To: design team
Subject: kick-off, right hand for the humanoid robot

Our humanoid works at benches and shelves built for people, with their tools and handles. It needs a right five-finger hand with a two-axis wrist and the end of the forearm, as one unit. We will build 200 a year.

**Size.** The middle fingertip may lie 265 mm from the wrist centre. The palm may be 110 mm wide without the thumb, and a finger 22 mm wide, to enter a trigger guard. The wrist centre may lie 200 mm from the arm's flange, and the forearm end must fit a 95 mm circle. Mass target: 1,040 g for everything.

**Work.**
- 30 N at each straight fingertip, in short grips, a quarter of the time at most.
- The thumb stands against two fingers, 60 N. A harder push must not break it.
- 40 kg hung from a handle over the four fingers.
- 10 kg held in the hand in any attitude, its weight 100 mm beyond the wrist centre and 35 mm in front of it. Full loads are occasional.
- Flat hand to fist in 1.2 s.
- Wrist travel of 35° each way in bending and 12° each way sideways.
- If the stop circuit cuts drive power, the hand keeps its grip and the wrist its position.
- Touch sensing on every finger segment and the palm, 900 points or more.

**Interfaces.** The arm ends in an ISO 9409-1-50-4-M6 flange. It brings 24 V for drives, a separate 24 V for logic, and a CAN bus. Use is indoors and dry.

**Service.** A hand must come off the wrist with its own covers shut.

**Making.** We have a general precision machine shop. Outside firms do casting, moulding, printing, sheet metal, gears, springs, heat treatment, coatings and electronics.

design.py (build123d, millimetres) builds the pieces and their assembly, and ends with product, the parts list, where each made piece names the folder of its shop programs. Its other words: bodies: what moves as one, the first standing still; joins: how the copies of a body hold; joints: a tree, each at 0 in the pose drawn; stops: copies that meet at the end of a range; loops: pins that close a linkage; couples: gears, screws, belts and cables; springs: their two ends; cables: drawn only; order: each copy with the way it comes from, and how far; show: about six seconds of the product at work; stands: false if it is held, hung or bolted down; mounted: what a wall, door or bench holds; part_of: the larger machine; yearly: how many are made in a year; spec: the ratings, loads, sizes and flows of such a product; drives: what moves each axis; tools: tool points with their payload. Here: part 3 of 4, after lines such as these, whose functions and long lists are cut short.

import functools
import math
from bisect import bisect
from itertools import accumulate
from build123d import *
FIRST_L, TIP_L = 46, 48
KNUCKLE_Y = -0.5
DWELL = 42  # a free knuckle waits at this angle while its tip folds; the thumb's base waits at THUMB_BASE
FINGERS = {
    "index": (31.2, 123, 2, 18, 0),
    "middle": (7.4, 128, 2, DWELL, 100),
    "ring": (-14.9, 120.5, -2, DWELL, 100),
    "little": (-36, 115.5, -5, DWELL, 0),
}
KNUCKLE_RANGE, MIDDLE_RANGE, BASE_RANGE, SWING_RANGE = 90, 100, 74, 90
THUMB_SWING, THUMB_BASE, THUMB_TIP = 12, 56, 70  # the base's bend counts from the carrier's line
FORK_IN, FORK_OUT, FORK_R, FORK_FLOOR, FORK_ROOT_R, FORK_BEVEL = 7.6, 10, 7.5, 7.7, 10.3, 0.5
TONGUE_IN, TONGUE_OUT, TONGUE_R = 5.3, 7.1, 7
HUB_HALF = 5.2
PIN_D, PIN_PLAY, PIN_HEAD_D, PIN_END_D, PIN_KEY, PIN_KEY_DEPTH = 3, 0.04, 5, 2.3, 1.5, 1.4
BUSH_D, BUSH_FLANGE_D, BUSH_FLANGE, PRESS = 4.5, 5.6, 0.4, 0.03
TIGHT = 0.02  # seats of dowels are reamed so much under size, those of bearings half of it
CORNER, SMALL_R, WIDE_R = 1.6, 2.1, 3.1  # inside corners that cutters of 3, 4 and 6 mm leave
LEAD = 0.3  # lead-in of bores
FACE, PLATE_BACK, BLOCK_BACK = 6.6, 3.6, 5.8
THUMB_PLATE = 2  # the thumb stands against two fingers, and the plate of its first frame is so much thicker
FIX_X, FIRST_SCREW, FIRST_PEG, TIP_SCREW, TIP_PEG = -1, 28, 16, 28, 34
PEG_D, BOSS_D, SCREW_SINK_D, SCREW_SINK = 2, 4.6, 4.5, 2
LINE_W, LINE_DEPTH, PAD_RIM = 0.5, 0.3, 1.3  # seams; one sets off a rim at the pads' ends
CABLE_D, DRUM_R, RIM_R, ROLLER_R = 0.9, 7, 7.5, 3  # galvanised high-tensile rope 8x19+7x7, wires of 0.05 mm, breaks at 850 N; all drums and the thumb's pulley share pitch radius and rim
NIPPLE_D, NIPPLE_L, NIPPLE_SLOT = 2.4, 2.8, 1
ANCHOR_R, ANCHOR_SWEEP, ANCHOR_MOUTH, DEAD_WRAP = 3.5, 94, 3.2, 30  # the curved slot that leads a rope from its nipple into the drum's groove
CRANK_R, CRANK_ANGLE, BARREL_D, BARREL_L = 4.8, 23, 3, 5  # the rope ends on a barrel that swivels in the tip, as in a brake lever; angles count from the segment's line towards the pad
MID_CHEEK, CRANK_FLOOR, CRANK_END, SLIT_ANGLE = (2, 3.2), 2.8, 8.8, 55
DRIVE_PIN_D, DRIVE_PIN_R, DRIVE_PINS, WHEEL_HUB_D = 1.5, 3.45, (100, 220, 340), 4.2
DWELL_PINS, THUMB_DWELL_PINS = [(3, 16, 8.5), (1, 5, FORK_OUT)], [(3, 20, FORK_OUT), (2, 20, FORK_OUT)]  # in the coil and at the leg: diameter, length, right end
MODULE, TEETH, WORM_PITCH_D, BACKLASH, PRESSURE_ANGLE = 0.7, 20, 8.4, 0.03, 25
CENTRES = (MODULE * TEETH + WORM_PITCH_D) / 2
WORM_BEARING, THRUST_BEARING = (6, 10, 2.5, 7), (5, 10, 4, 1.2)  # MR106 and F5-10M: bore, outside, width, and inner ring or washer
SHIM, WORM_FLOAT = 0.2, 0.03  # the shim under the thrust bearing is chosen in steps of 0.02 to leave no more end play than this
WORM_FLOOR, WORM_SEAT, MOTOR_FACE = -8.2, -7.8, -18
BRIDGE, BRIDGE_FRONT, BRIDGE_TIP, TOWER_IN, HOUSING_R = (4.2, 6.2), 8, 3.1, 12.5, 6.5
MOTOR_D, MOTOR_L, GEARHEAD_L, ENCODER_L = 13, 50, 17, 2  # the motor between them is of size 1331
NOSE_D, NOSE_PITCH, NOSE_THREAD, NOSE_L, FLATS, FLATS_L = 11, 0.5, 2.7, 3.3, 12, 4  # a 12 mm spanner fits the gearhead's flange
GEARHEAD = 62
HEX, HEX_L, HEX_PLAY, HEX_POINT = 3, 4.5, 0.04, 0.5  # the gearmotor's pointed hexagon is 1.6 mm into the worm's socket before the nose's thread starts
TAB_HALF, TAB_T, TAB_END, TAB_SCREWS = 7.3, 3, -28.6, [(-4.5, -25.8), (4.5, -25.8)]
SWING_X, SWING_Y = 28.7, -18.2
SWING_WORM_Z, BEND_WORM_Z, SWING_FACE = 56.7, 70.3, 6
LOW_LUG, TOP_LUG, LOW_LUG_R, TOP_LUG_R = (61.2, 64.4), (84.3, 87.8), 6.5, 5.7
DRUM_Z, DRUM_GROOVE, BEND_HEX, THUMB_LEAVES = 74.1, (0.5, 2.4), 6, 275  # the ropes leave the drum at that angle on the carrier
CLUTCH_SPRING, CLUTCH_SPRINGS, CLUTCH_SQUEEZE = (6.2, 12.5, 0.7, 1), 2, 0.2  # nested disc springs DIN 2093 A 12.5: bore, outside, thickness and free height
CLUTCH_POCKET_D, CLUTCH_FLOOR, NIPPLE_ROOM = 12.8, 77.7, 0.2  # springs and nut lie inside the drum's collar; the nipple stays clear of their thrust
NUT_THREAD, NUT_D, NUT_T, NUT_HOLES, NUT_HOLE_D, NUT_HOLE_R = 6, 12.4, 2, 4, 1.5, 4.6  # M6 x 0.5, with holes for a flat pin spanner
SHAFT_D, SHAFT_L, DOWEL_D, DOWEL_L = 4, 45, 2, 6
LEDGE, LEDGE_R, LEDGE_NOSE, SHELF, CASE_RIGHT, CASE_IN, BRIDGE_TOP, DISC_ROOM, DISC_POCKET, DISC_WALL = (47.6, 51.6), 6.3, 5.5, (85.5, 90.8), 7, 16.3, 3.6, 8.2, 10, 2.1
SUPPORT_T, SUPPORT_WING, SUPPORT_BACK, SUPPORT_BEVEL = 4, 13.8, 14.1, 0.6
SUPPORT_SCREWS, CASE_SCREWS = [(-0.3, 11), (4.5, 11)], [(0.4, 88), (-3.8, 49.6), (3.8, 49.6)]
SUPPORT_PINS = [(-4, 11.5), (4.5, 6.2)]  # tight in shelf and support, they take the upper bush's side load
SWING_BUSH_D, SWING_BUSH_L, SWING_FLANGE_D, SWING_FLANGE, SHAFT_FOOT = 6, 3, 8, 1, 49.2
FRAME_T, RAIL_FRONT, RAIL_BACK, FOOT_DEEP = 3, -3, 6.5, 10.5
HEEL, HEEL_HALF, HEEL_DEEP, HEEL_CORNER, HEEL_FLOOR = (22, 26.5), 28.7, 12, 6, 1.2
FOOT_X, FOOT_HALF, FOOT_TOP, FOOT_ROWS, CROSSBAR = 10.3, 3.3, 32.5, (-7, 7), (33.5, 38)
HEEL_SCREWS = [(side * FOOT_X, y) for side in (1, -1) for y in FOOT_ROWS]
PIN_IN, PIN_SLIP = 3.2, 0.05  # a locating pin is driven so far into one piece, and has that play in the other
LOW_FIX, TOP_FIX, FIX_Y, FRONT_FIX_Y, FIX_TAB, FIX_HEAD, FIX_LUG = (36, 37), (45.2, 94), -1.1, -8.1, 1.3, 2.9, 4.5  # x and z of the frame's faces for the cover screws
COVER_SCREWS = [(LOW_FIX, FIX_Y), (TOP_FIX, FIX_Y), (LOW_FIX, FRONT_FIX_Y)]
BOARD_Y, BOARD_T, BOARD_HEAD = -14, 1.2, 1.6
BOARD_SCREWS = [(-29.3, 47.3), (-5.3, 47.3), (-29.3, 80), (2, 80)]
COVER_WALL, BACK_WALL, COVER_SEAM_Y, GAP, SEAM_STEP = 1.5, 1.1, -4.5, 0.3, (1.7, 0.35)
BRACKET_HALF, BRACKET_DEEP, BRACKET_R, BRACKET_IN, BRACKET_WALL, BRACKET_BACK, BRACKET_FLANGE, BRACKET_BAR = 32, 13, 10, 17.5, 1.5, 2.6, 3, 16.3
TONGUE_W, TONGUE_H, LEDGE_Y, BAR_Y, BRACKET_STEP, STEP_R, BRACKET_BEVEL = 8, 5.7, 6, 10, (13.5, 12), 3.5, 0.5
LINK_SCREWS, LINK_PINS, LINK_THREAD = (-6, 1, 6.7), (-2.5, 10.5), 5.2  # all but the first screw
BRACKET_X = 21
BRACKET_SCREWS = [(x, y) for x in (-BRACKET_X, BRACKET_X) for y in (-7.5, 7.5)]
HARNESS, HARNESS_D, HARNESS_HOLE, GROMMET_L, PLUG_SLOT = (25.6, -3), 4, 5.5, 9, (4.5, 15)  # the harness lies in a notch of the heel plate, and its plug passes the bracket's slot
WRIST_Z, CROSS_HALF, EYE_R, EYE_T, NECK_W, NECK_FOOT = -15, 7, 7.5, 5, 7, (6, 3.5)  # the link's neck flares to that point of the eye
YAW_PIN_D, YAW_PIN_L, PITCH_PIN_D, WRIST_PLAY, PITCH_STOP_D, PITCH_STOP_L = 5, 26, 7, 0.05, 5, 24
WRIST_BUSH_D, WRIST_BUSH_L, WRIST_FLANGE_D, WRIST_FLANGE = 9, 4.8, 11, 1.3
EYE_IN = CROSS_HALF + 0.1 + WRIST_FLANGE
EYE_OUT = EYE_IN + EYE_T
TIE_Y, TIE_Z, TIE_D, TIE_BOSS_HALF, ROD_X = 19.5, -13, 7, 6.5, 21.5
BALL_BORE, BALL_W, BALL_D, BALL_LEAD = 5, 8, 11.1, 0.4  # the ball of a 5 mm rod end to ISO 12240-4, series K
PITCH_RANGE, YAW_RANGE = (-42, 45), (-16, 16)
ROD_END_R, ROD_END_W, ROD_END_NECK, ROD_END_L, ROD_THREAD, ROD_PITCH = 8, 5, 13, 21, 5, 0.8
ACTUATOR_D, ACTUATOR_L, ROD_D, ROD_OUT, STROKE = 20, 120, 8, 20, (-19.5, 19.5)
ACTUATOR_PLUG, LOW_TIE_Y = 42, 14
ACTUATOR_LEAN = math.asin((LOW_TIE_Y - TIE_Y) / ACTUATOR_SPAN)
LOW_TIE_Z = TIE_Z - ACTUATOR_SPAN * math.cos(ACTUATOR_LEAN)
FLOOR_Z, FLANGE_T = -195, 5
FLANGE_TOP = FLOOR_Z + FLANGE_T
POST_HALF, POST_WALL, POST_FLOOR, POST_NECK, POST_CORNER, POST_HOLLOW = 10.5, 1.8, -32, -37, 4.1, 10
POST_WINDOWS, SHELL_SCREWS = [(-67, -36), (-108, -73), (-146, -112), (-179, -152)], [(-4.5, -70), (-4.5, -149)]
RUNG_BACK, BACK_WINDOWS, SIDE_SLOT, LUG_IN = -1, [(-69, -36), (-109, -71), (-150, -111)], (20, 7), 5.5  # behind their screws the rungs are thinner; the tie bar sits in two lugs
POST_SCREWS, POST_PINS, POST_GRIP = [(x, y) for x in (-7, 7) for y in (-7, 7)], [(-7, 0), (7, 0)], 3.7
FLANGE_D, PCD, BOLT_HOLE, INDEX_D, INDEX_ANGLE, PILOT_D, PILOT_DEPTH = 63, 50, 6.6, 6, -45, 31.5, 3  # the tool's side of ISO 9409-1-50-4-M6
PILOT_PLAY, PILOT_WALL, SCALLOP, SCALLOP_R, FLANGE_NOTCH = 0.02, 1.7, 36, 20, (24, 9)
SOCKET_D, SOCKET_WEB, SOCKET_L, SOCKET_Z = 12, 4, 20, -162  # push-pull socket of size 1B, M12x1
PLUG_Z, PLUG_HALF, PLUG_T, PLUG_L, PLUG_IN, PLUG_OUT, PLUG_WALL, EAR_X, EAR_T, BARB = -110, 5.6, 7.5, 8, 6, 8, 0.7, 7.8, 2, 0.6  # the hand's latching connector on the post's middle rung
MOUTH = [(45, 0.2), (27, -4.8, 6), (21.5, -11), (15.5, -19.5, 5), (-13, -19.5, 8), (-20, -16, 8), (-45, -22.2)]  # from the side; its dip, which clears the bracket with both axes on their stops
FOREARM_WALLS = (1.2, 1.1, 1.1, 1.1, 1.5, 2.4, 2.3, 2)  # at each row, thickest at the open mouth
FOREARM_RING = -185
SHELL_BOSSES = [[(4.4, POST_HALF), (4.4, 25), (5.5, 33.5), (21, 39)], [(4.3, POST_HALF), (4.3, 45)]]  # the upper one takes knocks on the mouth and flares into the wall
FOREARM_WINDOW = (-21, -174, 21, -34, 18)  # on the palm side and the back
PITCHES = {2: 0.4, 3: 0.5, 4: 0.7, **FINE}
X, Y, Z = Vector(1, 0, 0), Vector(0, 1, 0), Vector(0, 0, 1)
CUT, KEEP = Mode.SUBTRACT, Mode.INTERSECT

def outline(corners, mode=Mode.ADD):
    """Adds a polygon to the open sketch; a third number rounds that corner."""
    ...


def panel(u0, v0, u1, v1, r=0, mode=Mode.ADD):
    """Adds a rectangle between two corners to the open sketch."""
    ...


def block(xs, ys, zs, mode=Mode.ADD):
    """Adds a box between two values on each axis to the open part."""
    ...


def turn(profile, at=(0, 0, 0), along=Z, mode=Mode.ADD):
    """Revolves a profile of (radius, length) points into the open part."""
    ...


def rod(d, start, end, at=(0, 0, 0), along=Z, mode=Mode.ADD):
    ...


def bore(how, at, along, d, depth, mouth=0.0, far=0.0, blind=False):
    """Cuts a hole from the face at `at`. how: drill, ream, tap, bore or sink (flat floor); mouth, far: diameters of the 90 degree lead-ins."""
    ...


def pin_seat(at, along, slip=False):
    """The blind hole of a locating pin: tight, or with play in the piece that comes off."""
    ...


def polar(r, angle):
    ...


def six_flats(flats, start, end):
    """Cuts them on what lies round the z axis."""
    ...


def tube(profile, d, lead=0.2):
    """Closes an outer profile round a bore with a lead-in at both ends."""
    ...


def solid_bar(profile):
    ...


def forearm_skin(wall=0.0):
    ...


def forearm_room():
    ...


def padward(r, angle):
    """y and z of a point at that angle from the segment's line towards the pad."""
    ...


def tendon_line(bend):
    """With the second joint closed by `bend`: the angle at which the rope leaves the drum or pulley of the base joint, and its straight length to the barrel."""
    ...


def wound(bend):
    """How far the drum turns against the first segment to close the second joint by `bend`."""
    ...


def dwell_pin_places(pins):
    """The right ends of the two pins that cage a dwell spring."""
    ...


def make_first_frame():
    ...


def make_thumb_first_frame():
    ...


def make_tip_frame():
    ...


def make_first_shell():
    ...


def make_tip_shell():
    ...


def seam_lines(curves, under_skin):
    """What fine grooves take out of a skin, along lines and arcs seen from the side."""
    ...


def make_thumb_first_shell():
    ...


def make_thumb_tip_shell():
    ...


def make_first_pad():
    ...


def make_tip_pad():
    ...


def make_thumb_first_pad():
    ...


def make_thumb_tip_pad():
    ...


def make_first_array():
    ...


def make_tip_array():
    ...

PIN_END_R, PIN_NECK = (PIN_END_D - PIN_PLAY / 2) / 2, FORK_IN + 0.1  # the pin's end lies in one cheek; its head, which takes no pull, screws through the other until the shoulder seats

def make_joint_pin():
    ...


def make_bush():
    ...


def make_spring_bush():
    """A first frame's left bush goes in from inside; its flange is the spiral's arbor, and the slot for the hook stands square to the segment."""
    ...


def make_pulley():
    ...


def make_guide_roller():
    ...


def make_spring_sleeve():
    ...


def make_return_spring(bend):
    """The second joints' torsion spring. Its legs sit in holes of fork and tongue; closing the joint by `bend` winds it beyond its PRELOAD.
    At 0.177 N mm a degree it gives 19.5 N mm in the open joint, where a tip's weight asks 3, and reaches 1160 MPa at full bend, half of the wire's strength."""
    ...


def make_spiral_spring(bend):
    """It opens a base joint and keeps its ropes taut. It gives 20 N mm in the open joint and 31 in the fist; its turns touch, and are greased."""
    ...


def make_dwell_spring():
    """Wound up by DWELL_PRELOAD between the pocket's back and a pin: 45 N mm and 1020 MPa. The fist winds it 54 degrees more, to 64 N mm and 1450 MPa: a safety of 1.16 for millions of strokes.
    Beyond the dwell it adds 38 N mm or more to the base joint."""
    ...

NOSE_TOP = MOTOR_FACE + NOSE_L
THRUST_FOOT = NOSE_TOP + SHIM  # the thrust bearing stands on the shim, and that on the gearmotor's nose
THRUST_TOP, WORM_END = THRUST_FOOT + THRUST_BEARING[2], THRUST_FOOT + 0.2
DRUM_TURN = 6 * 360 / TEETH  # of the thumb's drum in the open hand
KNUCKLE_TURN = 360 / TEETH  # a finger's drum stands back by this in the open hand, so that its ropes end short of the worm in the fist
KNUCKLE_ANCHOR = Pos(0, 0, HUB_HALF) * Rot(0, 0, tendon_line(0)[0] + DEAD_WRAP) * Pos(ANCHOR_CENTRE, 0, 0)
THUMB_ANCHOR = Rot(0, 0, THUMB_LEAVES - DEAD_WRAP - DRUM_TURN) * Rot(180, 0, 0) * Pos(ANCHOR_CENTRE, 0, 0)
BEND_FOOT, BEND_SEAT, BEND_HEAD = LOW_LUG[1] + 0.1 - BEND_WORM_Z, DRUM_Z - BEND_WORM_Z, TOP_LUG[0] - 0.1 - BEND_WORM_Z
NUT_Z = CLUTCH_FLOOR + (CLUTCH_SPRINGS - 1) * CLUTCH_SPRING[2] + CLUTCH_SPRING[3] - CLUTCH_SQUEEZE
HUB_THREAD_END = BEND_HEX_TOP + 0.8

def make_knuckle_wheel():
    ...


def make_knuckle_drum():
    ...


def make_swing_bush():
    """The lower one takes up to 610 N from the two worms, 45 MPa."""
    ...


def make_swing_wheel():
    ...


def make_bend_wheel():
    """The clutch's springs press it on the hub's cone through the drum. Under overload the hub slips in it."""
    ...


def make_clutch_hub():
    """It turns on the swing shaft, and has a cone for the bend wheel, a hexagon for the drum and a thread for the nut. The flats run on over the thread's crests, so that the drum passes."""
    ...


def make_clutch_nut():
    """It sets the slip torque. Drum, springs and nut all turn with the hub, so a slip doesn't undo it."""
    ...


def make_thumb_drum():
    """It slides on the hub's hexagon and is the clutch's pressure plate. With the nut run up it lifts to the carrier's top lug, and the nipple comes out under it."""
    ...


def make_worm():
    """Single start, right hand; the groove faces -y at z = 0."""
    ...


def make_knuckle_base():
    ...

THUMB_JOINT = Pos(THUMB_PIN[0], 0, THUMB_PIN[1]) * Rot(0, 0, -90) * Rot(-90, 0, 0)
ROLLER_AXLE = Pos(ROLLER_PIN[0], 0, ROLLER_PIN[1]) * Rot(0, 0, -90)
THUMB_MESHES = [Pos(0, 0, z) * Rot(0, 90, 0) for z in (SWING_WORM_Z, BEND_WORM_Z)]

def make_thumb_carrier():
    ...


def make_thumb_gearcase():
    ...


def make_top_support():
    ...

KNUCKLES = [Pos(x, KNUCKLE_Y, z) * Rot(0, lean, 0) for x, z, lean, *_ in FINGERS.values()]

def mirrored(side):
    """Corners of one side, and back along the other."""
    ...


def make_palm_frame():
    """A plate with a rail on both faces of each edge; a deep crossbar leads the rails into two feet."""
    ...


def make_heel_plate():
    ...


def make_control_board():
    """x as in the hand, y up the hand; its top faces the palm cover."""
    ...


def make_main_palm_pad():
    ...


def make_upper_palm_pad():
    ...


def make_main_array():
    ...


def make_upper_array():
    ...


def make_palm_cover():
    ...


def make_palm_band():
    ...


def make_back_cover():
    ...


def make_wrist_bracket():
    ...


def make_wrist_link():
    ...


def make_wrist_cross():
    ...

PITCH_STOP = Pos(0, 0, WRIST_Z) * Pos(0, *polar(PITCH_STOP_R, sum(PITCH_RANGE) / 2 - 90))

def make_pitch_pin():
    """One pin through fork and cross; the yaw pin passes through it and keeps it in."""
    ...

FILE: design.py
def make_forearm_post():
    """A ladder that deepens towards its foot; the lowest window keeps a web for the socket."""
    r, seat, inside, knee = TIE_D / 2 + 2, WRIST_BUSH_D, POST_HALF - POST_WALL, POST_WINDOWS[-1][1]
    with BuildPart() as post:
        with BuildSketch(Plane.YZ):
            with Locations((0, WRIST_Z)):
                Circle(EYE_R)
            outline(mirrored([(POST_HALF, FLANGE_TOP), (POST_HALF, knee), (EYE_R, PLUG_Z - PLUG_L - 2, 20), (EYE_R, WRIST_Z)]))
            outline([(0, FLANGE_TOP), (LOW_TIE_Y + 1, FLANGE_TOP), (LOW_TIE_Y + r, LOW_TIE_Z - 2, 5), (LOW_TIE_Y + r, LOW_TIE_Z + r, r - 0.1), (POST_HALF, LOW_TIE_Z + r, WIDE_R), (POST_HALF, knee), (0, knee)])
        extrude(amount=EYE_OUT, both=True)
        for side in (1, -1):
            block((side * POST_HALF, side * 20), (-20, 40), (FLOOR_Z, POST_NECK), CUT)
        with BuildSketch(Plane.XZ):
            panel(-EYE_IN, POST_FLOOR, EYE_IN, 10, WIDE_R)
            for z0, z1 in POST_WINDOWS[:-1]:
                panel(-inside, z0, inside, z1, POST_CORNER)
        extrude(amount=20, both=True, mode=CUT)
        with BuildSketch(Plane.XZ.offset(SOCKET_WEB - POST_HALF)):
            panel(-inside, POST_WINDOWS[-1][0], inside, knee, POST_CORNER)
        extrude(amount=30, mode=CUT)
        with BuildSketch(Plane.XZ.offset(-RUNG_BACK)):
            for z0, z1 in BACK_WINDOWS:
                panel(-inside, z0, inside, z1, POST_CORNER)
        extrude(amount=-20, mode=CUT)
        with BuildSketch(Plane.YZ):
            with Locations(*((0, sum(window) / 2) for window in POST_WINDOWS)):
                SlotOverall(*SIDE_SLOT, rotation=90)
        extrude(amount=20, both=True, mode=CUT)
        block((-LUG_IN, LUG_IN), (POST_HALF, 30), (FLOOR_Z, knee), CUT)
        for side in (1, -1):
            bore("tap", (side * EAR_X, -EYE_R, PLUG_Z), Y, 2, 4.7, blind=True)
        bore("tap", (0, POST_HALF - SOCKET_WEB, SOCKET_Z), Y, SOCKET_D, SOCKET_WEB, SOCKET_D + LEAD)
        bore("bore", (EYE_OUT, 0, WRIST_Z), -X, seat, 2 * EYE_OUT, seat + 2 * LEAD)
        bore("ream", PITCH_STOP.position + X * EYE_OUT, -X, PITCH_STOP_D - TIGHT, 2 * EYE_OUT, PITCH_STOP_D + 2 * LEAD)
        bore("ream", (POST_HALF, LOW_TIE_Y, LOW_TIE_Z), -X, TIE_D, 2 * POST_HALF, TIE_D + 2 * LEAD)
        for y, z in SHELL_SCREWS:
            for side in (1, -1):
                bore("tap", (side * POST_HALF, y, z), -side * X, 3, 6.3, 3.4, blind=True)
        bore("drill", (0, 0, FLANGE_TOP), Z, POST_HOLLOW, 14, blind=True)
        for x, y in POST_SCREWS:
            bore("tap", (x, y, FLANGE_TOP), Z, 4, 7.5, 4.4, blind=True)
        for x, y in POST_PINS:
            pin_seat((x, y, FLANGE_TOP), Z, True)
    return post.part


def make_arm_flange():
    """Its spigot centres it in the arm's recess. The arm's four M6 screws go in from above, with the forearm's shells off."""
    foot, r = FLOOR_Z - PILOT_DEPTH, (PILOT_D - PILOT_PLAY) / 2
    with BuildPart() as flange:
        with BuildSketch(Plane.XY.offset(FLOOR_Z)):
            Circle(FLANGE_D / 2)
            with PolarLocations(SCALLOP, 3, 45, 270):
                Circle(SCALLOP_R, mode=CUT)
            with PolarLocations(FLANGE_D / 2, 2, INDEX_ANGLE / 2, 2 * INDEX_ANGLE):  # between the dowel's hole and the screws beside it
                SlotOverall(*FLANGE_NOTCH, mode=CUT)
        extrude(amount=FLANGE_T)
        turn(solid_bar([(r - 0.5, foot), (r, foot + 0.5), (r, FLOOR_Z)]))
        rod(2 * (r - PILOT_WALL), foot, FLANGE_TOP - POST_GRIP, mode=CUT)
        bore("drill", (0, 0, FLANGE_TOP - POST_GRIP), Z, POST_HOLLOW, POST_GRIP)
        for angle in range(0, 360, 90):
            bore("drill", (*polar(PCD / 2, angle), FLOOR_Z), Z, BOLT_HOLE, FLANGE_T)
        bore("ream", (*polar(PCD / 2, INDEX_ANGLE), FLOOR_Z), Z, INDEX_D, FLANGE_T, INDEX_D + 2 * LEAD)
        for x, y in POST_SCREWS:
            bore("drill", (x, y, FLANGE_TOP - POST_GRIP), Z, 4.3, POST_GRIP)
        for x, y in POST_PINS:
            pin_seat((x, y, FLANGE_TOP), -Z)
    return flange.part


TIE_HALF, TIE_R, TIE_THREAD = ROD_X - BALL_W / 2, (TIE_D + PRESS) / 2, 6
TIE_END, TIE_JOURNAL_R = TIE_HALF + BALL_W - 0.1, (BALL_BORE - TIGHT) / 2
TIE_PROFILE = [(TIE_R, POST_HALF), (TIE_R - 0.3, TIE_HALF), (TIE_JOURNAL_R, TIE_HALF), (TIE_JOURNAL_R, TIE_END - LEAD), (TIE_JOURNAL_R - LEAD, TIE_END)]  # of each end


WRIST_BUSH_R = (WRIST_BUSH_D + PRESS) / 2
WRIST_BUSH_PROFILE = [(WRIST_BUSH_R - 0.2, -WRIST_BUSH_L), (WRIST_BUSH_R, 0.5 - WRIST_BUSH_L), (WRIST_BUSH_R, 0), (WRIST_FLANGE_D / 2, 0), (WRIST_FLANGE_D / 2, WRIST_FLANGE)]


def wrist_bush(pin_d):
    """A bush takes up to 1000 N, more than a ball bearing that fits the eye would stand."""
    with BuildPart() as bush:
        turn(tube(WRIST_BUSH_PROFILE, pin_d + WRIST_PLAY, LEAD))
    return bush.part


def make_wrist_bush():
    return wrist_bush(YAW_PIN_D)


def make_pitch_bush():
    return wrist_bush(PITCH_PIN_D)


def make_tie_bar():
    """The rod ends' balls sit on its journals, whose filleted roots see 215 MPa under the payload and 300 at the actuators' peak; the screws only keep the balls on."""
    with BuildPart() as bar:
        turn(solid_bar([*((r, -z) for r, z in TIE_PROFILE[::-1]), *TIE_PROFILE]))
        fillet([edge for edge in bar.edges().filter_by(GeomType.CIRCLE) if math.isclose(edge.radius, TIE_JOURNAL_R) and math.isclose(abs(edge.arc_center.Z), TIE_HALF)], BALL_LEAD)
        for side in (1, -1):
            bore("tap", (0, 0, side * TIE_END), -side * Z, 3, TIE_THREAD, blind=True)
        rod(3 - PITCHES[3], -TIE_END, TIE_END, mode=CUT)
    return bar.part


def make_right_forearm_shell():
    ring = seam_lines([[(-45, FOREARM_RING), (45, FOREARM_RING)]], forearm_skin(LINE_DEPTH))
    with BuildPart() as bosses:
        for (y, z), profile in zip(SHELL_SCREWS, SHELL_BOSSES):
            turn(solid_bar(profile), (0, y, z), X)
        add(forearm_skin(min(FOREARM_WALLS) / 2), mode=KEEP)
    with BuildPart() as shell:
        with BuildSketch(Plane.YZ.offset(GAP / 2)):
            outline([(-45, FLOOR_Z + GAP), (45, FLOOR_Z + GAP), *MOUTH])
        extrude(amount=45)
        add(forearm_skin(), mode=KEEP)
        add(forearm_room(), mode=CUT)
        with BuildSketch(Plane.XZ):
            panel(*FOREARM_WINDOW)
        extrude(amount=45, both=True, mode=CUT)
        add(ring, mode=CUT)
        add(bosses.part)
        for y, z in SHELL_SCREWS:
            bore("sink", (45, y, z), -X, 6.2, 45 - POST_HALF - 3)
            bore("drill", (POST_HALF + 3, y, z), -X, 3.4, 3)
    return shell.part


def make_left_forearm_shell():
    right = make_right_forearm_shell()
    with BuildPart() as shell:
        add(right)
        mirror(about=Plane.YZ, mode=Mode.REPLACE)
    return shell.part


# ---------------------------------------------------------------- bought parts
def screw(d, length, head, key=0.0):
    """head: its profile from the shank outward, up to the top."""
    top = head[-1][1]
    with BuildPart() as part:
        turn([(0, -length), (0.38 * d, -length), (d / 2, 0.12 * d - length), (d / 2, head[0][1]), *head, (0, top)])
        if key:
            with BuildSketch(Plane.XY.offset(top)):
                RegularPolygon(key / 2, 6, major_radius=False)
            extrude(amount=-0.45 * d, mode=CUT)
        else:
            for xs, ys in (((-1, 1), (-0.25, 0.25)), ((-0.25, 0.25), (-1, 1))):
                block(xs, ys, (top - 0.8, top), CUT)
    return part.part


def make_cap_screw(d, length):
    r, key = {2: (1.9, 1.5), 3: (2.75, 2.5), 4: (3.5, 3)}[d]
    return screw(d, length, [(r, 0), (r, 0.9 * d), (r - 0.07 * d, d)], key)


def make_button_screw(d, length):
    r, h = 0.95 * d, 0.55 * d
    return screw(d, length, [(r, 0), (r, 0.15 * h), (0.9 * r, 0.42 * h), (0.42 * r, h)], d / 2 + 0.5)


def make_flange_screw():
    return screw(3, 5, [(3.45, 0), (3.45, 0.7), (2.6, 0.7), (1.3, 1.65)], 2)


def make_countersunk_screw(length):
    return screw(2, length, [(1.001, -1.24), (2.24, 0)], 1.3)


def make_pan_screw():
    return screw(2, 4, [(2, 0), (2, 0.7), (1.2, 1.6)])


def make_shell_screw():
    return screw(2.2, 6.5, [(2.1, 0), (2.1, 1), (1.4, 1.83)])


def make_clutch_spring():
    """As it sits, pressed down by CLUTCH_SQUEEZE; it stands on its outer edge."""
    d, outside, t, free = CLUTCH_SPRING
    height = free - CLUTCH_SQUEEZE
    with BuildPart() as part:
        turn([(outside / 2, 0), (outside / 2, t), (d / 2, height), (d / 2, height - t)])
    return part.part


def make_dowel(d, length, draw_thread=0):
    with BuildPart() as part:
        turn(solid_bar([(0.4 * d, 0), (d / 2, 0.1 * d), (d / 2, length - 0.1 * d), (0.4 * d, length)]))
        if draw_thread:
            rod(draw_thread, length - 5, length, mode=CUT)
    return part.part


def make_spring_pin(d, length):
    """As it sits in its hole."""
    with BuildPart() as part:
        turn(tube([(0.42 * d, 0), (d / 2, 0.15 * d), (d / 2, length - 0.15 * d), (0.42 * d, length)], 0.6 * d, 0.05))
    return part.part


def make_grommet():
    """It lines the harness's way through heel plate and bracket."""
    with BuildPart() as part:
        turn(tube([(HARNESS_HOLE / 2, -GROMMET_L), (HARNESS_HOLE / 2, 0), (3.4, 0), (3.4, 0.8)], HARNESS_D + 0.1))
    return part.part


def make_ring(sizes, inner):
    """One ring of a ball bearing that stands on z = 0."""
    d, outside, width, shoulder, flange_d, flange = (*sizes, 0, 0)[:6]
    with BuildPart() as ring:
        if inner:
            rod(shoulder, -flange, width - flange)
            rod(d, -5, 10, mode=CUT)
        else:
            rod(outside, -flange, width - flange)
            if flange:
                rod(flange_d, -flange, 0)
            rod(shoulder + 0.1, -5, 10, mode=CUT)
            for z0, z1 in ((-5, 0.3 - flange), (width - flange - 0.3, 10)):
                rod(outside - 1.4, z0, z1, mode=CUT)
    return ring.part


def make_thrust_washer(on_shaft):
    """One half of the thrust ball bearing that stands on z = 0; the balls and their cage go with the shaft's washer."""
    d, outside, height, t = THRUST_BEARING
    with BuildPart() as washer:
        if on_shaft:
            turn([(d / 2, height), (d / 2, height - t), (d / 2 + 0.4, height - t), (d / 2 + 0.4, t + 0.03), (outside / 2 - 0.4, t + 0.03), (outside / 2 - 0.4, height - t), (outside / 2 - 0.1, height - t), (outside / 2 - 0.1, height)])
        else:
            turn([(d / 2 + 0.1, 0), (outside / 2, 0), (outside / 2, t), (d / 2 + 0.1, t)])
    return washer.part


def make_shim():
    d, outside, *_ = THRUST_BEARING
    with BuildPart() as shim:
        rod(outside - 0.1, 0, SHIM)
        rod(d + 0.1, 0, SHIM, mode=CUT)
    return shim.part


def make_gearmotor_case():
    r, end = MOTOR_D / 2, MOTOR_FACE - MOTOR_L
    head, lead, pilot = MOTOR_FACE - GEARHEAD_L, MOTOR_FACE + NOSE_THREAD, THRUST_BEARING[1] / 2 - 0.1
    with BuildPart() as case:
        turn([(0, end), (r - 0.4, end), (r, end + 0.4), (r, end + ENCODER_L), (r - 0.3, end + ENCODER_L), (r - 0.3, head), (r, head), (r, MOTOR_FACE), (NOSE_D / 2, MOTOR_FACE), (NOSE_D / 2, lead),
              (pilot, lead), (pilot, NOSE_TOP), (2, NOSE_TOP), (2, MOTOR_FACE - 4), (0, MOTOR_FACE - 4)])
        six_flats(FLATS, MOTOR_FACE - FLATS_L, MOTOR_FACE - 0.5)
    return case.part


def make_gearmotor_shaft():
    tip = WORM_END + HEX_L - 0.2
    with BuildPart() as shaft:
        turn(solid_bar([(1.975, MOTOR_FACE - 3.95), (1.975, tip - 2 * HEX_POINT), (HEX / 2 - HEX_POINT, tip)]))
        six_flats(HEX - HEX_PLAY, WORM_END - 0.2, tip)
    return shaft.part


def make_nipple(d, length, middle):
    """A barrel that is swaged across the ropes, which pass along y."""
    with BuildPart() as nipple:
        turn(solid_bar([(d / 2 - 0.2, 0), (d / 2, 0.2), (d / 2, length - 0.2), (d / 2 - 0.2, length)]))
        with BuildSketch(Plane.XZ):
            with Locations((0, middle)):
                SlotCenterToCenter(CABLE_D, CABLE_D, rotation=90)
        extrude(amount=d, both=True, mode=CUT)
    return nipple.part


def make_standoff():
    with BuildPart() as post:
        with BuildSketch():
            RegularPolygon(1.75, 6, major_radius=False)
        extrude(amount=-BOARD_Y)
        rod(2, -FRAME_T, 0)
        rod(2, -BOARD_Y - 5, -BOARD_Y, mode=CUT)
    return post.part


def make_rod_end():
    """The eye lies about x, the shank points down."""
    with BuildPart() as eye:
        rod(2 * ROD_END_R, -ROD_END_W / 2, ROD_END_W / 2, along=X)
        rod(ROD_THREAD + 1, -ROD_END_NECK, 1 - ROD_END_R)
        rod(ROD_THREAD, -ROD_END_L, -ROD_END_NECK)
        Sphere(BALL_D / 2 + 0.03, mode=CUT)
    return eye.part


def make_rod_end_ball():
    with BuildPart() as ball:
        Sphere(BALL_D / 2, rotation=(0, 90, 0))
        turn(tube([(BALL_D, -BALL_W / 2), (BALL_D, BALL_W / 2)], BALL_BORE, BALL_LEAD), along=X, mode=KEEP)
    return ball.part


CASE_TOP, ROD_TOP = ROD_END_NECK + ACTUATOR_L, ROD_END_NECK + ACTUATOR_L + ROD_OUT
ROD_IN = STROKE[1] + 10


def make_actuator_case():
    """It counts from the centre of its lower rod end. Brake, motor and gear take the 60 mm between that thread and the ball screw; the driver lies behind the plug."""
    r = ACTUATOR_D / 2
    with BuildPart() as case:
        turn(solid_bar([(r - 2, ROD_END_NECK), (r, ROD_END_NECK + 2), (r, CASE_TOP - 8), (r - 3, CASE_TOP - 5), (r - 3, CASE_TOP)]))
        block((-4, 4), (-r - 3, 0), (ACTUATOR_PLUG - 5, ACTUATOR_PLUG + 20))
        rod(ROD_D + 0.06, CASE_TOP - ROD_IN + STROKE[0], CASE_TOP, mode=CUT)
        rod(ROD_THREAD, 0, ROD_END_L + 2, mode=CUT)
    return case.part


def make_actuator_rod():
    with BuildPart() as ram:
        rod(ROD_D, CASE_TOP - ROD_IN, ROD_TOP)
        rod(ROD_THREAD, ROD_TOP + ROD_END_NECK - ROD_END_L - 2, ROD_TOP, mode=CUT)
    return ram.part


def make_socket():
    """It screws in from the wires' side; its boot holds the crimped junction of the three leads."""
    with BuildPart() as socket:
        turn([(0, 4), (4.5, 4), (4.5, -SOCKET_WEB), (SOCKET_D / 2, -SOCKET_WEB), (SOCKET_D / 2, 0), (7, 0), (7, 2), (5.5, 2), (5.5, SOCKET_L), (0, SOCKET_L)])
    return socket.part


def make_wrist_socket():
    """It lies on y = 0 between two ears, its mouth up; a rib in the mouth is the key, and a ramp on its front takes the latch."""
    with BuildPart() as socket:
        block((-PLUG_HALF, PLUG_HALF), (-PLUG_T, 0), (-PLUG_L, PLUG_L))
        with BuildSketch(Plane.XZ):
            SlotCenterToCenter(2 * EAR_X, 5)
            with Locations((EAR_X, 0), (-EAR_X, 0)):
                Circle(1.1, mode=CUT)
        extrude(amount=EAR_T)
        block((PLUG_WALL - PLUG_HALF, PLUG_HALF - PLUG_WALL), (PLUG_WALL - PLUG_T, -PLUG_WALL), (PLUG_L - PLUG_IN, PLUG_L), CUT)
        block((2, 3), (-2 * PLUG_WALL, 0), (0, PLUG_L))
        with BuildSketch(Plane.YZ):
            outline([(-PLUG_T, PLUG_L - 1), (-PLUG_T - BARB, PLUG_L - 2.5), (-PLUG_T - BARB, PLUG_L - 3), (-PLUG_T, PLUG_L - 3)])
        extrude(amount=1.5, both=True)
    return socket.part


def make_wrist_plug():
    """It counts from the socket's mouth."""
    wall, arm = PLUG_WALL + 0.05, -PLUG_T - BARB - 0.1
    with BuildPart() as plug:
        block((-PLUG_HALF, PLUG_HALF), (-PLUG_T, 0), (0, PLUG_OUT))
        block((wall - PLUG_HALF, PLUG_HALF - wall), (wall - PLUG_T, -wall), (0.2 - PLUG_IN, 0))
        block((1.9, 3.1), (-2 * wall, 0), (-PLUG_IN, 0), CUT)
        with BuildSketch(Plane.YZ):
            outline([(-PLUG_T, PLUG_OUT), (arm - 0.8, PLUG_OUT), (arm - 0.8, -5), (arm, -5), (-PLUG_T - 0.1, -3.6), (-PLUG_T - 0.1, -3.1), (arm, -3.1), (arm, PLUG_OUT - 1.5), (-PLUG_T, PLUG_OUT - 1.5)])
        extrude(amount=1.5, both=True)
    return plug.part


# ---------------------------------------------------------------- places
HAND = Pos(0, 0, PILOT_DEPTH - FLOOR_Z)
ALONG_X, AGAINST_X, ALONG_Y, AGAINST_Y, FLIP = Rot(0, 90, 0), Rot(0, -90, 0), Rot(-90, 0, 0), Rot(90, 0, 0), Rot(180, 0, 0)

DIGITS = [*FINGERS, "thumb"]
BENDS = [f[3:] for f in FINGERS.values()] + [(THUMB_BASE, THUMB_TIP)]
CASE = HAND * Pos(SWING_X, SWING_Y, 0)
CARRIER = CASE * Rot(0, 0, -THUMB_SWING)
ROOTS = [HAND * k for k in KNUCKLES] + [CARRIER * THUMB_JOINT]
FIRSTS = [root * Rot(a, 0, 0) for root, (a, _) in zip(ROOTS, BENDS)]
FORKS = [first * Pos(0, 0, FIRST_L) for first in FIRSTS]
TIPS = [fork * Rot(b, 0, 0) for fork, (_, b) in zip(FORKS, BENDS)]
PINS = [place for pair in zip(ROOTS, FORKS) for place in pair]
TONGUES = [place for pair in zip(FIRSTS, TIPS) for place in pair]
MESHES = ROOTS[:4] + [CASE * mesh for mesh in THUMB_MESHES]
WOUND = [a + wound(b) - KNUCKLE_TURN for a, b in BENDS[:4]] + [THUMB_SWING, THUMB_SWING + THUMB_BASE + wound(THUMB_TIP)]  # each wheel's angle
DRIVES = [mesh * Pos(0, CENTRES, 0) for mesh in MESHES]
WORMS = [drive * Rot(0, 0, -TEETH * angle) for drive, angle in zip(DRIVES, WOUND)]
WHEELS = [root * Rot(angle + 180, 0, 0) * ALONG_X for root, angle in zip(ROOTS[:4], WOUND)]
PINNED = [wheel * Pos(0, 0, HUB_HALF) for wheel in WHEELS] + [CARRIER * Pos(0, 0, LOW_LUG[1])]
BEND = CASE * Rot(0, 0, DRUM_TURN - WOUND[5])
WRIST = HAND * Pos(0, 0, WRIST_Z)
WRIST_BUSHES = [WRIST * turned * Pos(0, 0, -EYE_IN) for turned in (AGAINST_X, ALONG_X, AGAINST_Y, ALONG_Y)]
SWING_BUSHES = [CASE * Pos(0, 0, LEDGE[1]), CASE * Pos(0, 0, SHELF[1]) * FLIP]
TIES = [(LOW_TIE_Y, LOW_TIE_Z), (TIE_Y, TIE_Z)]
LOW_BALLS, TOP_BALLS = ([HAND * Pos(side * ROD_X, y, z) * Rot(math.degrees(ACTUATOR_LEAN), 0, 0) for side in (1, -1)] for y, z in TIES)
PLATE = HAND * Location(Plane.XZ.offset(-BOARD_Y))
PIN_BENDS = [bend for pair in BENDS for bend in pair]
DWELLING = (2, 3, 4, 5)  # the digits that have a dwell spring; the index keeps its tip straight for the pinch
ANCHORS = [wheel * KNUCKLE_ANCHOR for wheel in WHEELS] + [BEND * Pos(0, 0, DRUM_Z) * THUMB_ANCHOR]
BARRELS = [fork * Pos(0, *padward(CRANK_R, CRANK_ANGLE + b)) * Rot(tendon_line(b)[0], 0, 0) for fork, (_, b) in zip(FORKS, BENDS)]
BARREL_X = (MID_CHEEK[1] + TONGUE_IN) / 2
SOCKET = HAND * Pos(0, POST_HALF - SOCKET_WEB, SOCKET_Z) * AGAINST_Y
WRIST_SOCKET = HAND * Pos(0, -EYE_R, PLUG_Z)
LOCATING_PINS = [HAND * place * Pos(0, 0, -PIN_IN) for place in (*(Pos(x, y, FLANGE_TOP) for x, y in POST_PINS), *(Pos(0, y, 0) for y in LINK_PINS),
                                                                *(Pos(side * FOOT_X, 0, HEEL[1]) for side in (1, -1)), *(Pos(side * BRACKET_X, 0, HEEL[0]) * FLIP for side in (1, -1)),
                                                                *(Pos(SWING_X + x, SWING_Y + y, SHELF[1]) for x, y in SUPPORT_PINS))]


def copies(piece, places):
    return [place * piece for place in places]


def tip_springs(bend):
    return copies(make_return_spring(bend), [fork for fork, (_, b) in zip(FORKS, BENDS) if b == bend])


def spirals(bend):
    return copies(make_spiral_spring(bend), [root for root, (a, _) in zip(ROOTS, BENDS) if a == bend])


def dwell_pins(pins, k, roots):
    return copies(make_spring_pin(*pins[k][:2]), [root * Pos(dwell_pin_places(pins)[k]) * AGAINST_X for root in roots])


if __name__ == "__main__":
    assembly = Compound(children=[
        HAND * make_arm_flange(),  # Arm flange-1
        HAND * make_forearm_post(),  # Forearm post-1
        *copies(make_cap_screw(4, 10), [HAND * Pos(x, y, FLANGE_TOP - POST_GRIP) * FLIP for x, y in POST_SCREWS]),  # Post screw
        *copies(make_spring_pin(DOWEL_D, DOWEL_L), LOCATING_PINS),  # Locating pin
        SOCKET * make_socket(),  # Arm socket-1
        WRIST_SOCKET * make_wrist_socket(),  # Wrist socket-1
        *copies(make_cap_screw(2, 6), [WRIST_SOCKET * Pos(side * EAR_X, -EAR_T, 0) * AGAINST_Y for side in (1, -1)]),  # Socket screw
        WRIST_SOCKET * Pos(0, 0, PLUG_L) * make_wrist_plug(),  # Wrist plug-1
        HAND * make_right_forearm_shell(),  # Right forearm shell-1
        HAND * make_left_forearm_shell(),  # Left forearm shell-1
        *copies(make_cap_screw(3, 8), [HAND * Pos(0, y, z) * way * Pos(0, 0, POST_HALF + 3) for way in (ALONG_X, AGAINST_X) for y, z in SHELL_SCREWS]),  # Forearm screw
        *copies(make_tie_bar(), [HAND * Pos(0, y, z) * ALONG_X for y, z in TIES]),  # Tie bar
        *copies(make_actuator_case(), LOW_BALLS),  # Actuator case
        *copies(make_actuator_rod(), LOW_BALLS),  # Actuator rod
        *copies(make_rod_end(), [low * FLIP for low in LOW_BALLS] + TOP_BALLS),  # Rod end
        *copies(make_rod_end_ball(), LOW_BALLS + TOP_BALLS),  # Rod end ball
        *copies(make_flange_screw(), [ball * way * Pos(0, 0, BALL_W / 2) for ball, way in zip(LOW_BALLS + TOP_BALLS, 2 * [ALONG_X, AGAINST_X])]),  # Rod end screw
        WRIST * make_wrist_cross(),  # Wrist cross-1
        *copies(make_pitch_bush(), WRIST_BUSHES[:2]),  # Pitch bush
        *copies(make_wrist_bush(), WRIST_BUSHES[2:]),  # Wrist bush
        WRIST * ALONG_X * make_pitch_pin(),  # Pitch pin-1
        HAND * PITCH_STOP * ALONG_X * Pos(0, 0, -PITCH_STOP_L / 2) * make_dowel(PITCH_STOP_D, PITCH_STOP_L),  # Pitch stop-1
        WRIST * AGAINST_Y * Pos(0, 0, -YAW_PIN_L / 2) * make_dowel(YAW_PIN_D, YAW_PIN_L, 3),  # Yaw pin-1
        HAND * make_wrist_link(),  # Wrist link-1
        HAND * make_wrist_bracket(),  # Wrist bracket-1
        *copies(make_cap_screw(3, 10), [HAND * Pos(0, y, TONGUE_H) for y in LINK_SCREWS]),  # Link screw
        *copies(make_cap_screw(3, 8), [HAND * Pos(x, y, HEEL[0] - BRACKET_FLANGE) * FLIP for x, y in BRACKET_SCREWS]),  # Bracket screw
        HAND * make_heel_plate(),  # Heel plate-1
        HAND * Pos(*HARNESS, HEEL[0] - BRACKET_FLANGE) * FLIP * make_grommet(),  # Harness grommet-1
        *copies(make_button_screw(3, 10), [HAND * Pos(x, y, HEEL[0]) * FLIP for x, y in HEEL_SCREWS]),  # Heel screw
        HAND * make_palm_frame(),  # Palm frame-1
        *copies(make_standoff(), [HAND * Pos(x, 0, z) * AGAINST_Y for x, z in BOARD_SCREWS]),  # Standoff
        PLATE * make_control_board(),  # Control board-1
        *copies(make_pan_screw(), [PLATE * Pos(x, z, BOARD_T) for x, z in BOARD_SCREWS]),  # Board screw
        HAND * make_palm_cover(),  # Palm cover-1
        HAND * make_palm_band(),  # Palm band-1
        HAND * make_back_cover(),  # Back cover-1
        *copies(make_countersunk_screw(6), [HAND * Pos(0, y, z) * way * Pos(0, 0, x + FIX_HEAD) for (x, z), y in COVER_SCREWS for way in (ALONG_X, AGAINST_X)]),  # Cover screw
        HAND * make_main_array(),  # Main palm array-1
        HAND * make_upper_array(),  # Upper palm array-1
        HAND * make_main_palm_pad(),  # Main palm pad-1
        HAND * make_upper_palm_pad(),  # Upper palm pad-1
        *copies(make_knuckle_base(), ROOTS[:4]),  # Knuckle base
        *copies(make_cap_screw(2, 6), [root * Pos(x, -KNUCKLE_Y - TAB_T, z) * AGAINST_Y for root in ROOTS[:4] for x, z in TAB_SCREWS]),  # Base screw
        *copies(make_gearmotor_case(), DRIVES),  # Gearmotor case
        *copies(make_gearmotor_shaft(), WORMS),  # Gearmotor shaft
        *copies(make_worm(), WORMS),  # Worm
        *copies(make_ring(WORM_BEARING, False), [drive * Pos(0, 0, WORM_SEAT - WORM_BEARING[2]) for drive in DRIVES]),  # Worm bearing outer
        *copies(make_ring(WORM_BEARING, True), [drive * Pos(0, 0, WORM_SEAT - WORM_BEARING[2]) for drive in DRIVES]),  # Worm bearing inner
        *copies(make_shim(), [drive * Pos(0, 0, NOSE_TOP) for drive in DRIVES]),  # Worm shim
        *copies(make_thrust_washer(False), [drive * Pos(0, 0, THRUST_FOOT) for drive in DRIVES]),  # Thrust bearing seat
        *copies(make_thrust_washer(True), [drive * Pos(0, 0, THRUST_FOOT) for drive in DRIVES]),  # Thrust bearing race
        *copies(make_knuckle_wheel(), WHEELS),  # Knuckle wheel
        *copies(make_knuckle_drum(), WHEELS),  # Knuckle drum
        *copies(make_spring_pin(DRIVE_PIN_D, DOWEL_L), [top * Pos(*polar(DRIVE_PIN_R, angle), -DOWEL_L - 0.1) for top in PINNED for angle in DRIVE_PINS]),  # Drive pin
        CASE * make_thumb_gearcase(),  # Thumb gearcase-1
        *copies(make_countersunk_screw(6), [CASE * Pos(x, FRAME_T - SWING_Y, z) * ALONG_Y for x, z in CASE_SCREWS]),  # Gearcase screw
        CASE * Pos(0, 0, SHELF[1]) * make_top_support(),  # Top support-1
        *copies(make_countersunk_screw(8), [CASE * Pos(x, y, SHELF[1] + SUPPORT_T) for x, y in SUPPORT_SCREWS]),  # Support screw
        *copies(make_swing_bush(), SWING_BUSHES),  # Swing bush
        CARRIER * Pos(0, 0, SHAFT_FOOT) * make_dowel(SHAFT_D, SHAFT_L),  # Swing shaft-1
        CARRIER * make_thumb_carrier(),  # Thumb carrier-1
        CARRIER * Pos(0, 0, SWING_WORM_Z) * make_swing_wheel(),  # Swing wheel-1
        BEND * Pos(0, 0, BEND_WORM_Z) * make_bend_wheel(),  # Bend wheel-1
        BEND * Pos(0, 0, DRUM_Z) * make_thumb_drum(),  # Thumb drum-1
        BEND * Pos(0, 0, BEND_WORM_Z) * make_clutch_hub(),  # Clutch hub-1
        *copies(make_clutch_spring(), [BEND * Pos(0, 0, CLUTCH_FLOOR + k * CLUTCH_SPRING[2]) for k in range(CLUTCH_SPRINGS)]),  # Clutch spring
        BEND * Pos(0, 0, NUT_Z) * make_clutch_nut(),  # Clutch nut-1
        CARRIER * ROLLER_AXLE * ALONG_X * make_guide_roller(),  # Guide roller-1
        *copies(make_first_frame(), FIRSTS[:4]),  # First frame
        FIRSTS[4] * make_thumb_first_frame(),  # Thumb first frame-1
        *copies(make_tip_frame(), TIPS),  # Tip frame
        *copies(make_joint_pin(), [place * (AGAINST_X if n in (9, 11) else ALONG_X) for n, place in enumerate([*PINS, CARRIER * ROLLER_AXLE], 1)]),  # Joint pin
        *copies(make_bush(), [*(place * Pos(0, 0, TONGUE_OUT) for first, tip in zip(FIRSTS, TIPS) for place in (first * ALONG_X, tip * ALONG_X, tip * AGAINST_X)),
                              *(drive * Pos(0, 0, BRIDGE[0]) * FLIP for drive in DRIVES)]),  # Bush
        *copies(make_spring_bush(), [first * ALONG_X * Pos(0, 0, -TONGUE_IN) for first in FIRSTS]),  # Spring bush
        ROOTS[4] * ALONG_X * make_pulley(),  # Pulley-1
        *copies(make_spring_sleeve(), [fork * ALONG_X for fork in FORKS]),  # Spring sleeve
        *tip_springs(0),  # Straight spring
        *tip_springs(THUMB_TIP),  # Thumb spring
        *tip_springs(MIDDLE_RANGE),  # Folded spring
        *spirals(BENDS[0][0]),  # Index knuckle spring
        *spirals(DWELL),  # Knuckle spring
        *spirals(THUMB_BASE),  # Thumb base spring
        *copies(make_dwell_spring(), ROOTS[1:]),  # Dwell spring
        *dwell_pins(DWELL_PINS, 0, ROOTS[1:4]),  # Dwell arbor
        *dwell_pins(DWELL_PINS, 1, ROOTS[1:4]),  # Dwell pin
        *dwell_pins(THUMB_DWELL_PINS, 0, ROOTS[4:]),  # Thumb dwell arbor
        *dwell_pins(THUMB_DWELL_PINS, 1, ROOTS[4:]),  # Thumb dwell pin
        *copies(make_nipple(NIPPLE_D, NIPPLE_L, NIPPLE_L / 2), [place * Rot(0, 0, ANCHOR_SWEEP) * Pos(ANCHOR_R, 0, -NIPPLE_L) for place in ANCHORS]),  # Cable nipple
        *copies(make_nipple(BARREL_D, BARREL_L, BARREL_X - MID_CHEEK[0]), [place * Pos(MID_CHEEK[0], 0, 0) * ALONG_X for place in BARRELS]),  # Tip nipple
        *copies(make_first_shell(), FIRSTS[:4]),  # First shell
        *copies(make_tip_shell(), TIPS[:4]),  # Tip shell
        FIRSTS[4] * make_thumb_first_shell(),  # Thumb first shell-1
        TIPS[4] * make_thumb_tip_shell(),  # Thumb tip shell-1
        *copies(make_shell_screw(), [place * Pos(FIX_X, SCREW_SINK + THUMB_PLATE * (place is FIRSTS[4]) - FACE, z) * AGAINST_Y for place, z in zip(TONGUES, 5 * [FIRST_SCREW, TIP_SCREW])]),  # Shell screw
        *copies(make_first_array(), FIRSTS),  # First array
        *copies(make_tip_array(), TIPS),  # Tip array
        *copies(make_first_pad(), FIRSTS[:4]),  # First pad
        *copies(make_tip_pad(), TIPS[:4]),  # Tip pad
        FIRSTS[4] * make_thumb_first_pad(),  # Thumb first pad-1
        TIPS[4] * make_thumb_tip_pad(),  # Thumb tip pad-1
    ])


# ---------------------------------------------------------------- the product
def at(place, *point):
    return [round(v, 4) for v in (place * Pos(*(point or (0, 0, 0)))).position]


def way(place, *direction):
    return [round(v, 6) for v in ((place * Pos(*direction)).position - place.position).normalized()]


def named(piece, *numbers):
    return [f"{piece}-{n}" for n in numbers]


def hinge(name, on, moves, place, axis=(1, 0, 0), **more):
    return {"name": name, "type": "hinge", "on": on, "moves": moves, "at": at(place), "axis": way(place, *axis), **more}


def put(copy, place=HAND, direction=None, travel=20, **more):
    return {"put": [copy] if isinstance(copy, str) else copy, **({"from": way(place, *direction), "travel": travel} if direction else {}), **more}


def moved(copy, place, *moves):
    return put(copy, path=[[round(v, 4) for v in (place * Pos(*move)).position - place.position] for move in moves])


def group(name, *steps):
    return {"group": name, "steps": list(steps)}


def thread(male, d, z0, z1, pitch=None):
    return {"male": male, "d": d, "pitch": pitch or PITCHES[d], "from": [0, 0, z0], "to": [0, 0, z1]}


def made(name, material, finish, **more):
    return {name: {"folder": name.lower().replace(" ", "_"), "material": material, "finish": finish, **more}}


def bought(name, what, finish="blackened steel", **more):
    return {name: {"bought": what, "finish": finish, **more}}


ALU, BRONZE, NYLON, ACETAL = "aluminium 7075-T6", "phosphor bronze", "PA12", "acetal (POM)"
STEEL, CASE_STEEL = "alloy steel 42CrMo4", "case-hardening steel 16MnCr5"
BLACK, GREY, SATIN, SKIN = "#1d1e20 anodised aluminium", "#55585c anodised aluminium", "#26282b paint", "#1b1b1c rubber"
GEARMOTOR = f"coreless DC gear motor 13 x 31 mm, graphite brushes, 24 V 8 W, 4 mN m at 25% duty, 32000 rpm idle, high-speed planetary head {GEARHEAD}:1, threaded nose, 3 mm hexagon shaft, with magnetic encoder"
ACTUATOR = "linear servo actuator 20 x 120 mm, ball screw, 24 V 40 W, 700 N, 25 mm/s, stroke 39, with spring-applied brake, driver and absolute position sensor"
ROD_END = "rod end M5 male, 5 mm bore, high misalignment ball"
SPRINGS = ["Index knuckle spring-1", "Straight spring-1", "Knuckle spring-1", "Folded spring-1", "Knuckle spring-2", "Folded spring-2", "Knuckle spring-3", "Straight spring-2", "Thumb base spring-1", "Thumb spring-1"]  # of each joint
MOTORS = [[f"Gearmotor {part}-{k}" for part in ("case", "shaft")] for k in range(1, 7)]
SIDES = ("right", "left")
WORM_BUSHES, SWING_PINS, SHELF_PINS = named("Bush", *range(16, 22)), named("Drive pin", 13, 14, 15), named("Locating pin", 9, 10)
CLUTCH_STACK = [*named("Clutch spring", *range(1, CLUTCH_SPRINGS + 1)), "Clutch nut-1"]

pieces = {}
for name in ("First frame", "Thumb first frame", "Tip frame", "Knuckle base", "Thumb gearcase", "Top support", "Palm frame", "Heel plate", "Wrist bracket", "Wrist cross", "Forearm post", "Arm flange"):
    pieces |= made(name, ALU, BLACK)
for name in ("Thumb carrier", "Thumb drum"):
    pieces |= made(name, ALU, GREY)
for name in ("First shell", "Tip shell", "Thumb first shell", "Thumb tip shell", "Palm cover", "Palm band", "Back cover", "Right forearm shell", "Left forearm shell"):
    pieces |= made(name, NYLON, SATIN)
for name in ("First pad", "Tip pad", "Thumb first pad", "Thumb tip pad", "Main palm pad", "Upper palm pad"):
    pieces |= made(name, "rubber NBR", SKIN)
for copy in (*SPRINGS, "Dwell spring-1"):  # all base joints have one spiral and all second joints one torsion spring, listed once for each bend at which they are drawn
    pieces |= made(copy.rpartition("-")[0], "spring steel", "blackened steel", flexible=True)
pieces |= made("Bush", BRONZE, "phosphor bronze") | made("Spring bush", BRONZE, "phosphor bronze")
for name in ("Knuckle wheel", "Swing wheel", "Bend wheel", "Wrist bush", "Pitch bush", "Swing bush"):
    pieces |= made(name, BRONZE, "#4a4b4d blackened bronze")
pieces |= made("Pulley", ALU, BLACK) | made("Guide roller", ALU, BLACK) | made("Knuckle drum", ALU, BLACK) | made("Spring sleeve", ACETAL, "black plastic")
pieces |= made("Worm", CASE_STEEL, "blackened steel") | made("Pitch pin", STEEL, "blackened steel")
pieces |= made("Joint pin", CASE_STEEL, "blackened steel", threads=[thread(True, PIN_HEAD_D, FORK_OUT, PIN_NECK)])
pieces |= made("Tie bar", STEEL, "blackened steel") | made("Wrist link", STEEL, "blackened steel")
pieces |= made("Clutch hub", STEEL, "blackened steel", threads=[thread(True, NUT_THREAD, BEND_HEAD, HUB_THREAD_END)])
pieces |= made("Clutch nut", STEEL, "blackened steel", threads=[thread(False, NUT_THREAD, 0, NUT_T)])
pieces |= bought("Clutch spring", "disc spring DIN 2093 A {1}x{0}x{2}, free height {3} mm".format(*CLUTCH_SPRING), material="spring steel", grams=0.5)
pieces |= made("Control board", "FR4", "green")
for name, what in (("Post screw", "ISO4762 M4x10"), ("Forearm screw", "ISO4762 M3x8"), ("Socket screw", "ISO4762 M2x6"), ("Link screw", "ISO4762 M3x10"), ("Bracket screw", "ISO4762 M3x8"),
                   ("Heel screw", "ISO7380 M3x10"), ("Board screw", "ISO7045 M2x4"), ("Cover screw", "ISO10642 M2x6"), ("Base screw", "ISO4762 M2x6"), ("Gearcase screw", "ISO10642 M2x6"),
                   ("Support screw", "ISO10642 M2x8"), ("Shell screw", "TAPPING 2.2x6.5")):
    pieces |= bought(name, what)
for name, what, grams in (("Pitch stop", "DIN 6325 5x24", 3.7), ("Yaw pin", "DIN 7979 5x26, with draw thread", 3.7), ("Swing shaft", "DIN 6325 4x45", 4.4)):
    pieces |= bought(name, f"hardened and ground dowel pin {what}", material="steel", grams=grams)
pieces |= bought("Rod end screw", "flanged button head screw ISO 7380-2 M3x5", material="steel", grams=0.55, threads=[thread(True, 3, 0, -5)])
for name, d in (("Drive pin", DRIVE_PIN_D), ("Locating pin", DOWEL_D)):
    pieces |= bought(name, f"heavy coiled spring pin ISO 8748 {d}x{DOWEL_L}", material="spring steel", grams=round(0.0045 * d * d * DOWEL_L, 3))
for name, (d, length, _) in zip(("Dwell arbor", "Dwell pin", "Thumb dwell arbor", "Thumb dwell pin"), DWELL_PINS + THUMB_DWELL_PINS):
    pieces |= bought(name, f"coiled spring pin ISO 8750 {d}x{length}", material="spring steel", grams=round(0.0038 * d * d * length, 3))
for half, grams in (("seat", 0.5), ("race", 0.8)):
    pieces |= bought(f"Thrust bearing {half}", "thrust ball bearing F5-10M 5x10x4", "steel", material="steel", grams=grams)
pieces |= bought("Worm shim", "shim ring 5x10, chosen from 0.1 to 0.3 thick", "steel", material="steel", grams=0.09)
for half, grams in (("socket", 1.6), ("plug", 1.3)):
    pieces |= bought(f"Wrist {half}", f"keyed latching wire-to-wire {half}, 8 poles of 6 A at 2.5 mm pitch", "black plastic", material="PA66", grams=grams)
pieces |= bought("Harness grommet", "slit sleeve grommet for a 4 mm cable, 5.5 mm hole", "black rubber", material="rubber", grams=0.1)
for ring, share in (("outer", 0.7), ("inner", 0.3)):
    pieces |= bought(f"Worm bearing {ring}", "ball bearing MR106 6x10x2.5", "steel", material="steel", grams=0.55 * share)
pieces |= bought("Gearmotor case", GEARMOTOR, material="steel", grams=26, threads=[thread(True, NOSE_D, MOTOR_FACE, MOTOR_FACE + NOSE_THREAD)])
pieces |= bought("Gearmotor shaft", GEARMOTOR, "steel", material="steel", grams=1)
pieces |= bought("Actuator case", ACTUATOR, BLACK, material="aluminium", grams=132, threads=[thread(False, ROD_THREAD, ROD_END_NECK, ROD_END_L + 2, ROD_PITCH)])
pieces |= bought("Actuator rod", ACTUATOR, "stainless steel", material="steel", grams=18, threads=[thread(False, ROD_THREAD, ROD_TOP, ROD_TOP + ROD_END_NECK - ROD_END_L - 2, ROD_PITCH)])
pieces |= bought("Rod end", ROD_END, material="steel", grams=6.7, threads=[thread(True, ROD_THREAD, -ROD_END_NECK, -ROD_END_L, ROD_PITCH)])

pieces |= bought("Rod end ball", ROD_END, material="steel", grams=3.8)
pieces |= bought("Arm socket", "keyed push-pull panel socket size 1B, M12x1, 7 poles of 7 A, with junction boot", "nickel", material="brass", grams=12, threads=[thread(True, SOCKET_D, 0, -SOCKET_WEB)])
pieces |= bought("Standoff", "hexagon standoff M2x14, male and female", "aluminium", material="aluminium", grams=0.4, threads=[thread(True, 2, 0, -FRAME_T), thread(False, 2, -BOARD_Y, -BOARD_Y - 5)])
for name, d, length, grams in (("Cable nipple", NIPPLE_D, NIPPLE_L, 0.1), ("Tip nipple", BARREL_D, BARREL_L, 0.25)):
    pieces |= bought(name, f"barrel nipple {d} x {length}, swaged cold on two {CABLE_D} mm wire ropes", "stainless steel", material="stainless steel", grams=grams)
for name, points, address, grams in (("First array", 50, 48, 0.1), ("Tip array", 90, 49, 0.15), ("Main palm array", 246, 48, 1), ("Upper palm array", 72, 48, 0.3)):  # 1018 points in 12 areas
    pieces |= bought(name, f"piezoresistive tactile film sensor, {points} points, 3.3 V, scanning chip on its back, I2C address 0x{address}", "#b5762a plastic", material="polyimide", grams=grams)

bodies = {
    "forearm": ["Arm flange-1", "Forearm post-1"],
    "cross": ["Wrist cross-1", "Yaw pin-1", "Pitch pin-1"],
    "palm": ["Palm frame-1", "Wrist link-1", "Wrist bracket-1", "Tie bar-2", "Heel plate-1", "Harness grommet-1", "Control board-1", "Palm cover-1", "Palm band-1", "Back cover-1", "Main palm array-1", "Upper palm array-1",
             "Main palm pad-1", "Upper palm pad-1", "Thumb gearcase-1", "Top support-1", *(case for case, _ in MOTORS), *named("Rod end ball", 3, 4), *named("Rod end screw", 3, 4), *WORM_BUSHES,
             *named("Locating pin", *range(3, 9)), *SHELF_PINS,
             *(copy for piece, count in (("Wrist bush", 2), ("Link screw", 3), ("Bracket screw", 4), ("Heel screw", 4), ("Standoff", 4), ("Board screw", 4), ("Cover screw", 6), ("Knuckle base", 4), ("Base screw", 8),
                                         ("Worm bearing outer", 6), ("Thrust bearing seat", 6), ("Worm shim", 6), ("Gearcase screw", 3), ("Support screw", 2), ("Swing bush", 2)) for copy in named(piece, *range(1, count + 1)))],
    "thumb carrier": ["Thumb carrier-1", "Swing shaft-1", "Swing wheel-1", "Guide roller-1", "Joint pin-11", "Pulley-1", *SWING_PINS],
    "thumb drum": ["Bend wheel-1", "Thumb drum-1", "Clutch hub-1", *CLUTCH_STACK, "Cable nipple-5"],  # one body, as long as the clutch holds
}
joints = [
    hinge("wrist pitch", "forearm", "cross", WRIST, range=list(PITCH_RANGE)),
    hinge("wrist yaw", "cross", "palm", WRIST, (0, 1, 0), range=list(YAW_RANGE)),
    hinge("thumb swing", "palm", "thumb carrier", CASE * Pos(0, 0, BEND_WORM_Z), (0, 0, -1), range=[-THUMB_SWING, SWING_RANGE - THUMB_SWING]),
    hinge("thumb drum", "palm", "thumb drum", CASE * Pos(0, 0, BEND_WORM_Z), (0, 0, -1)),
]
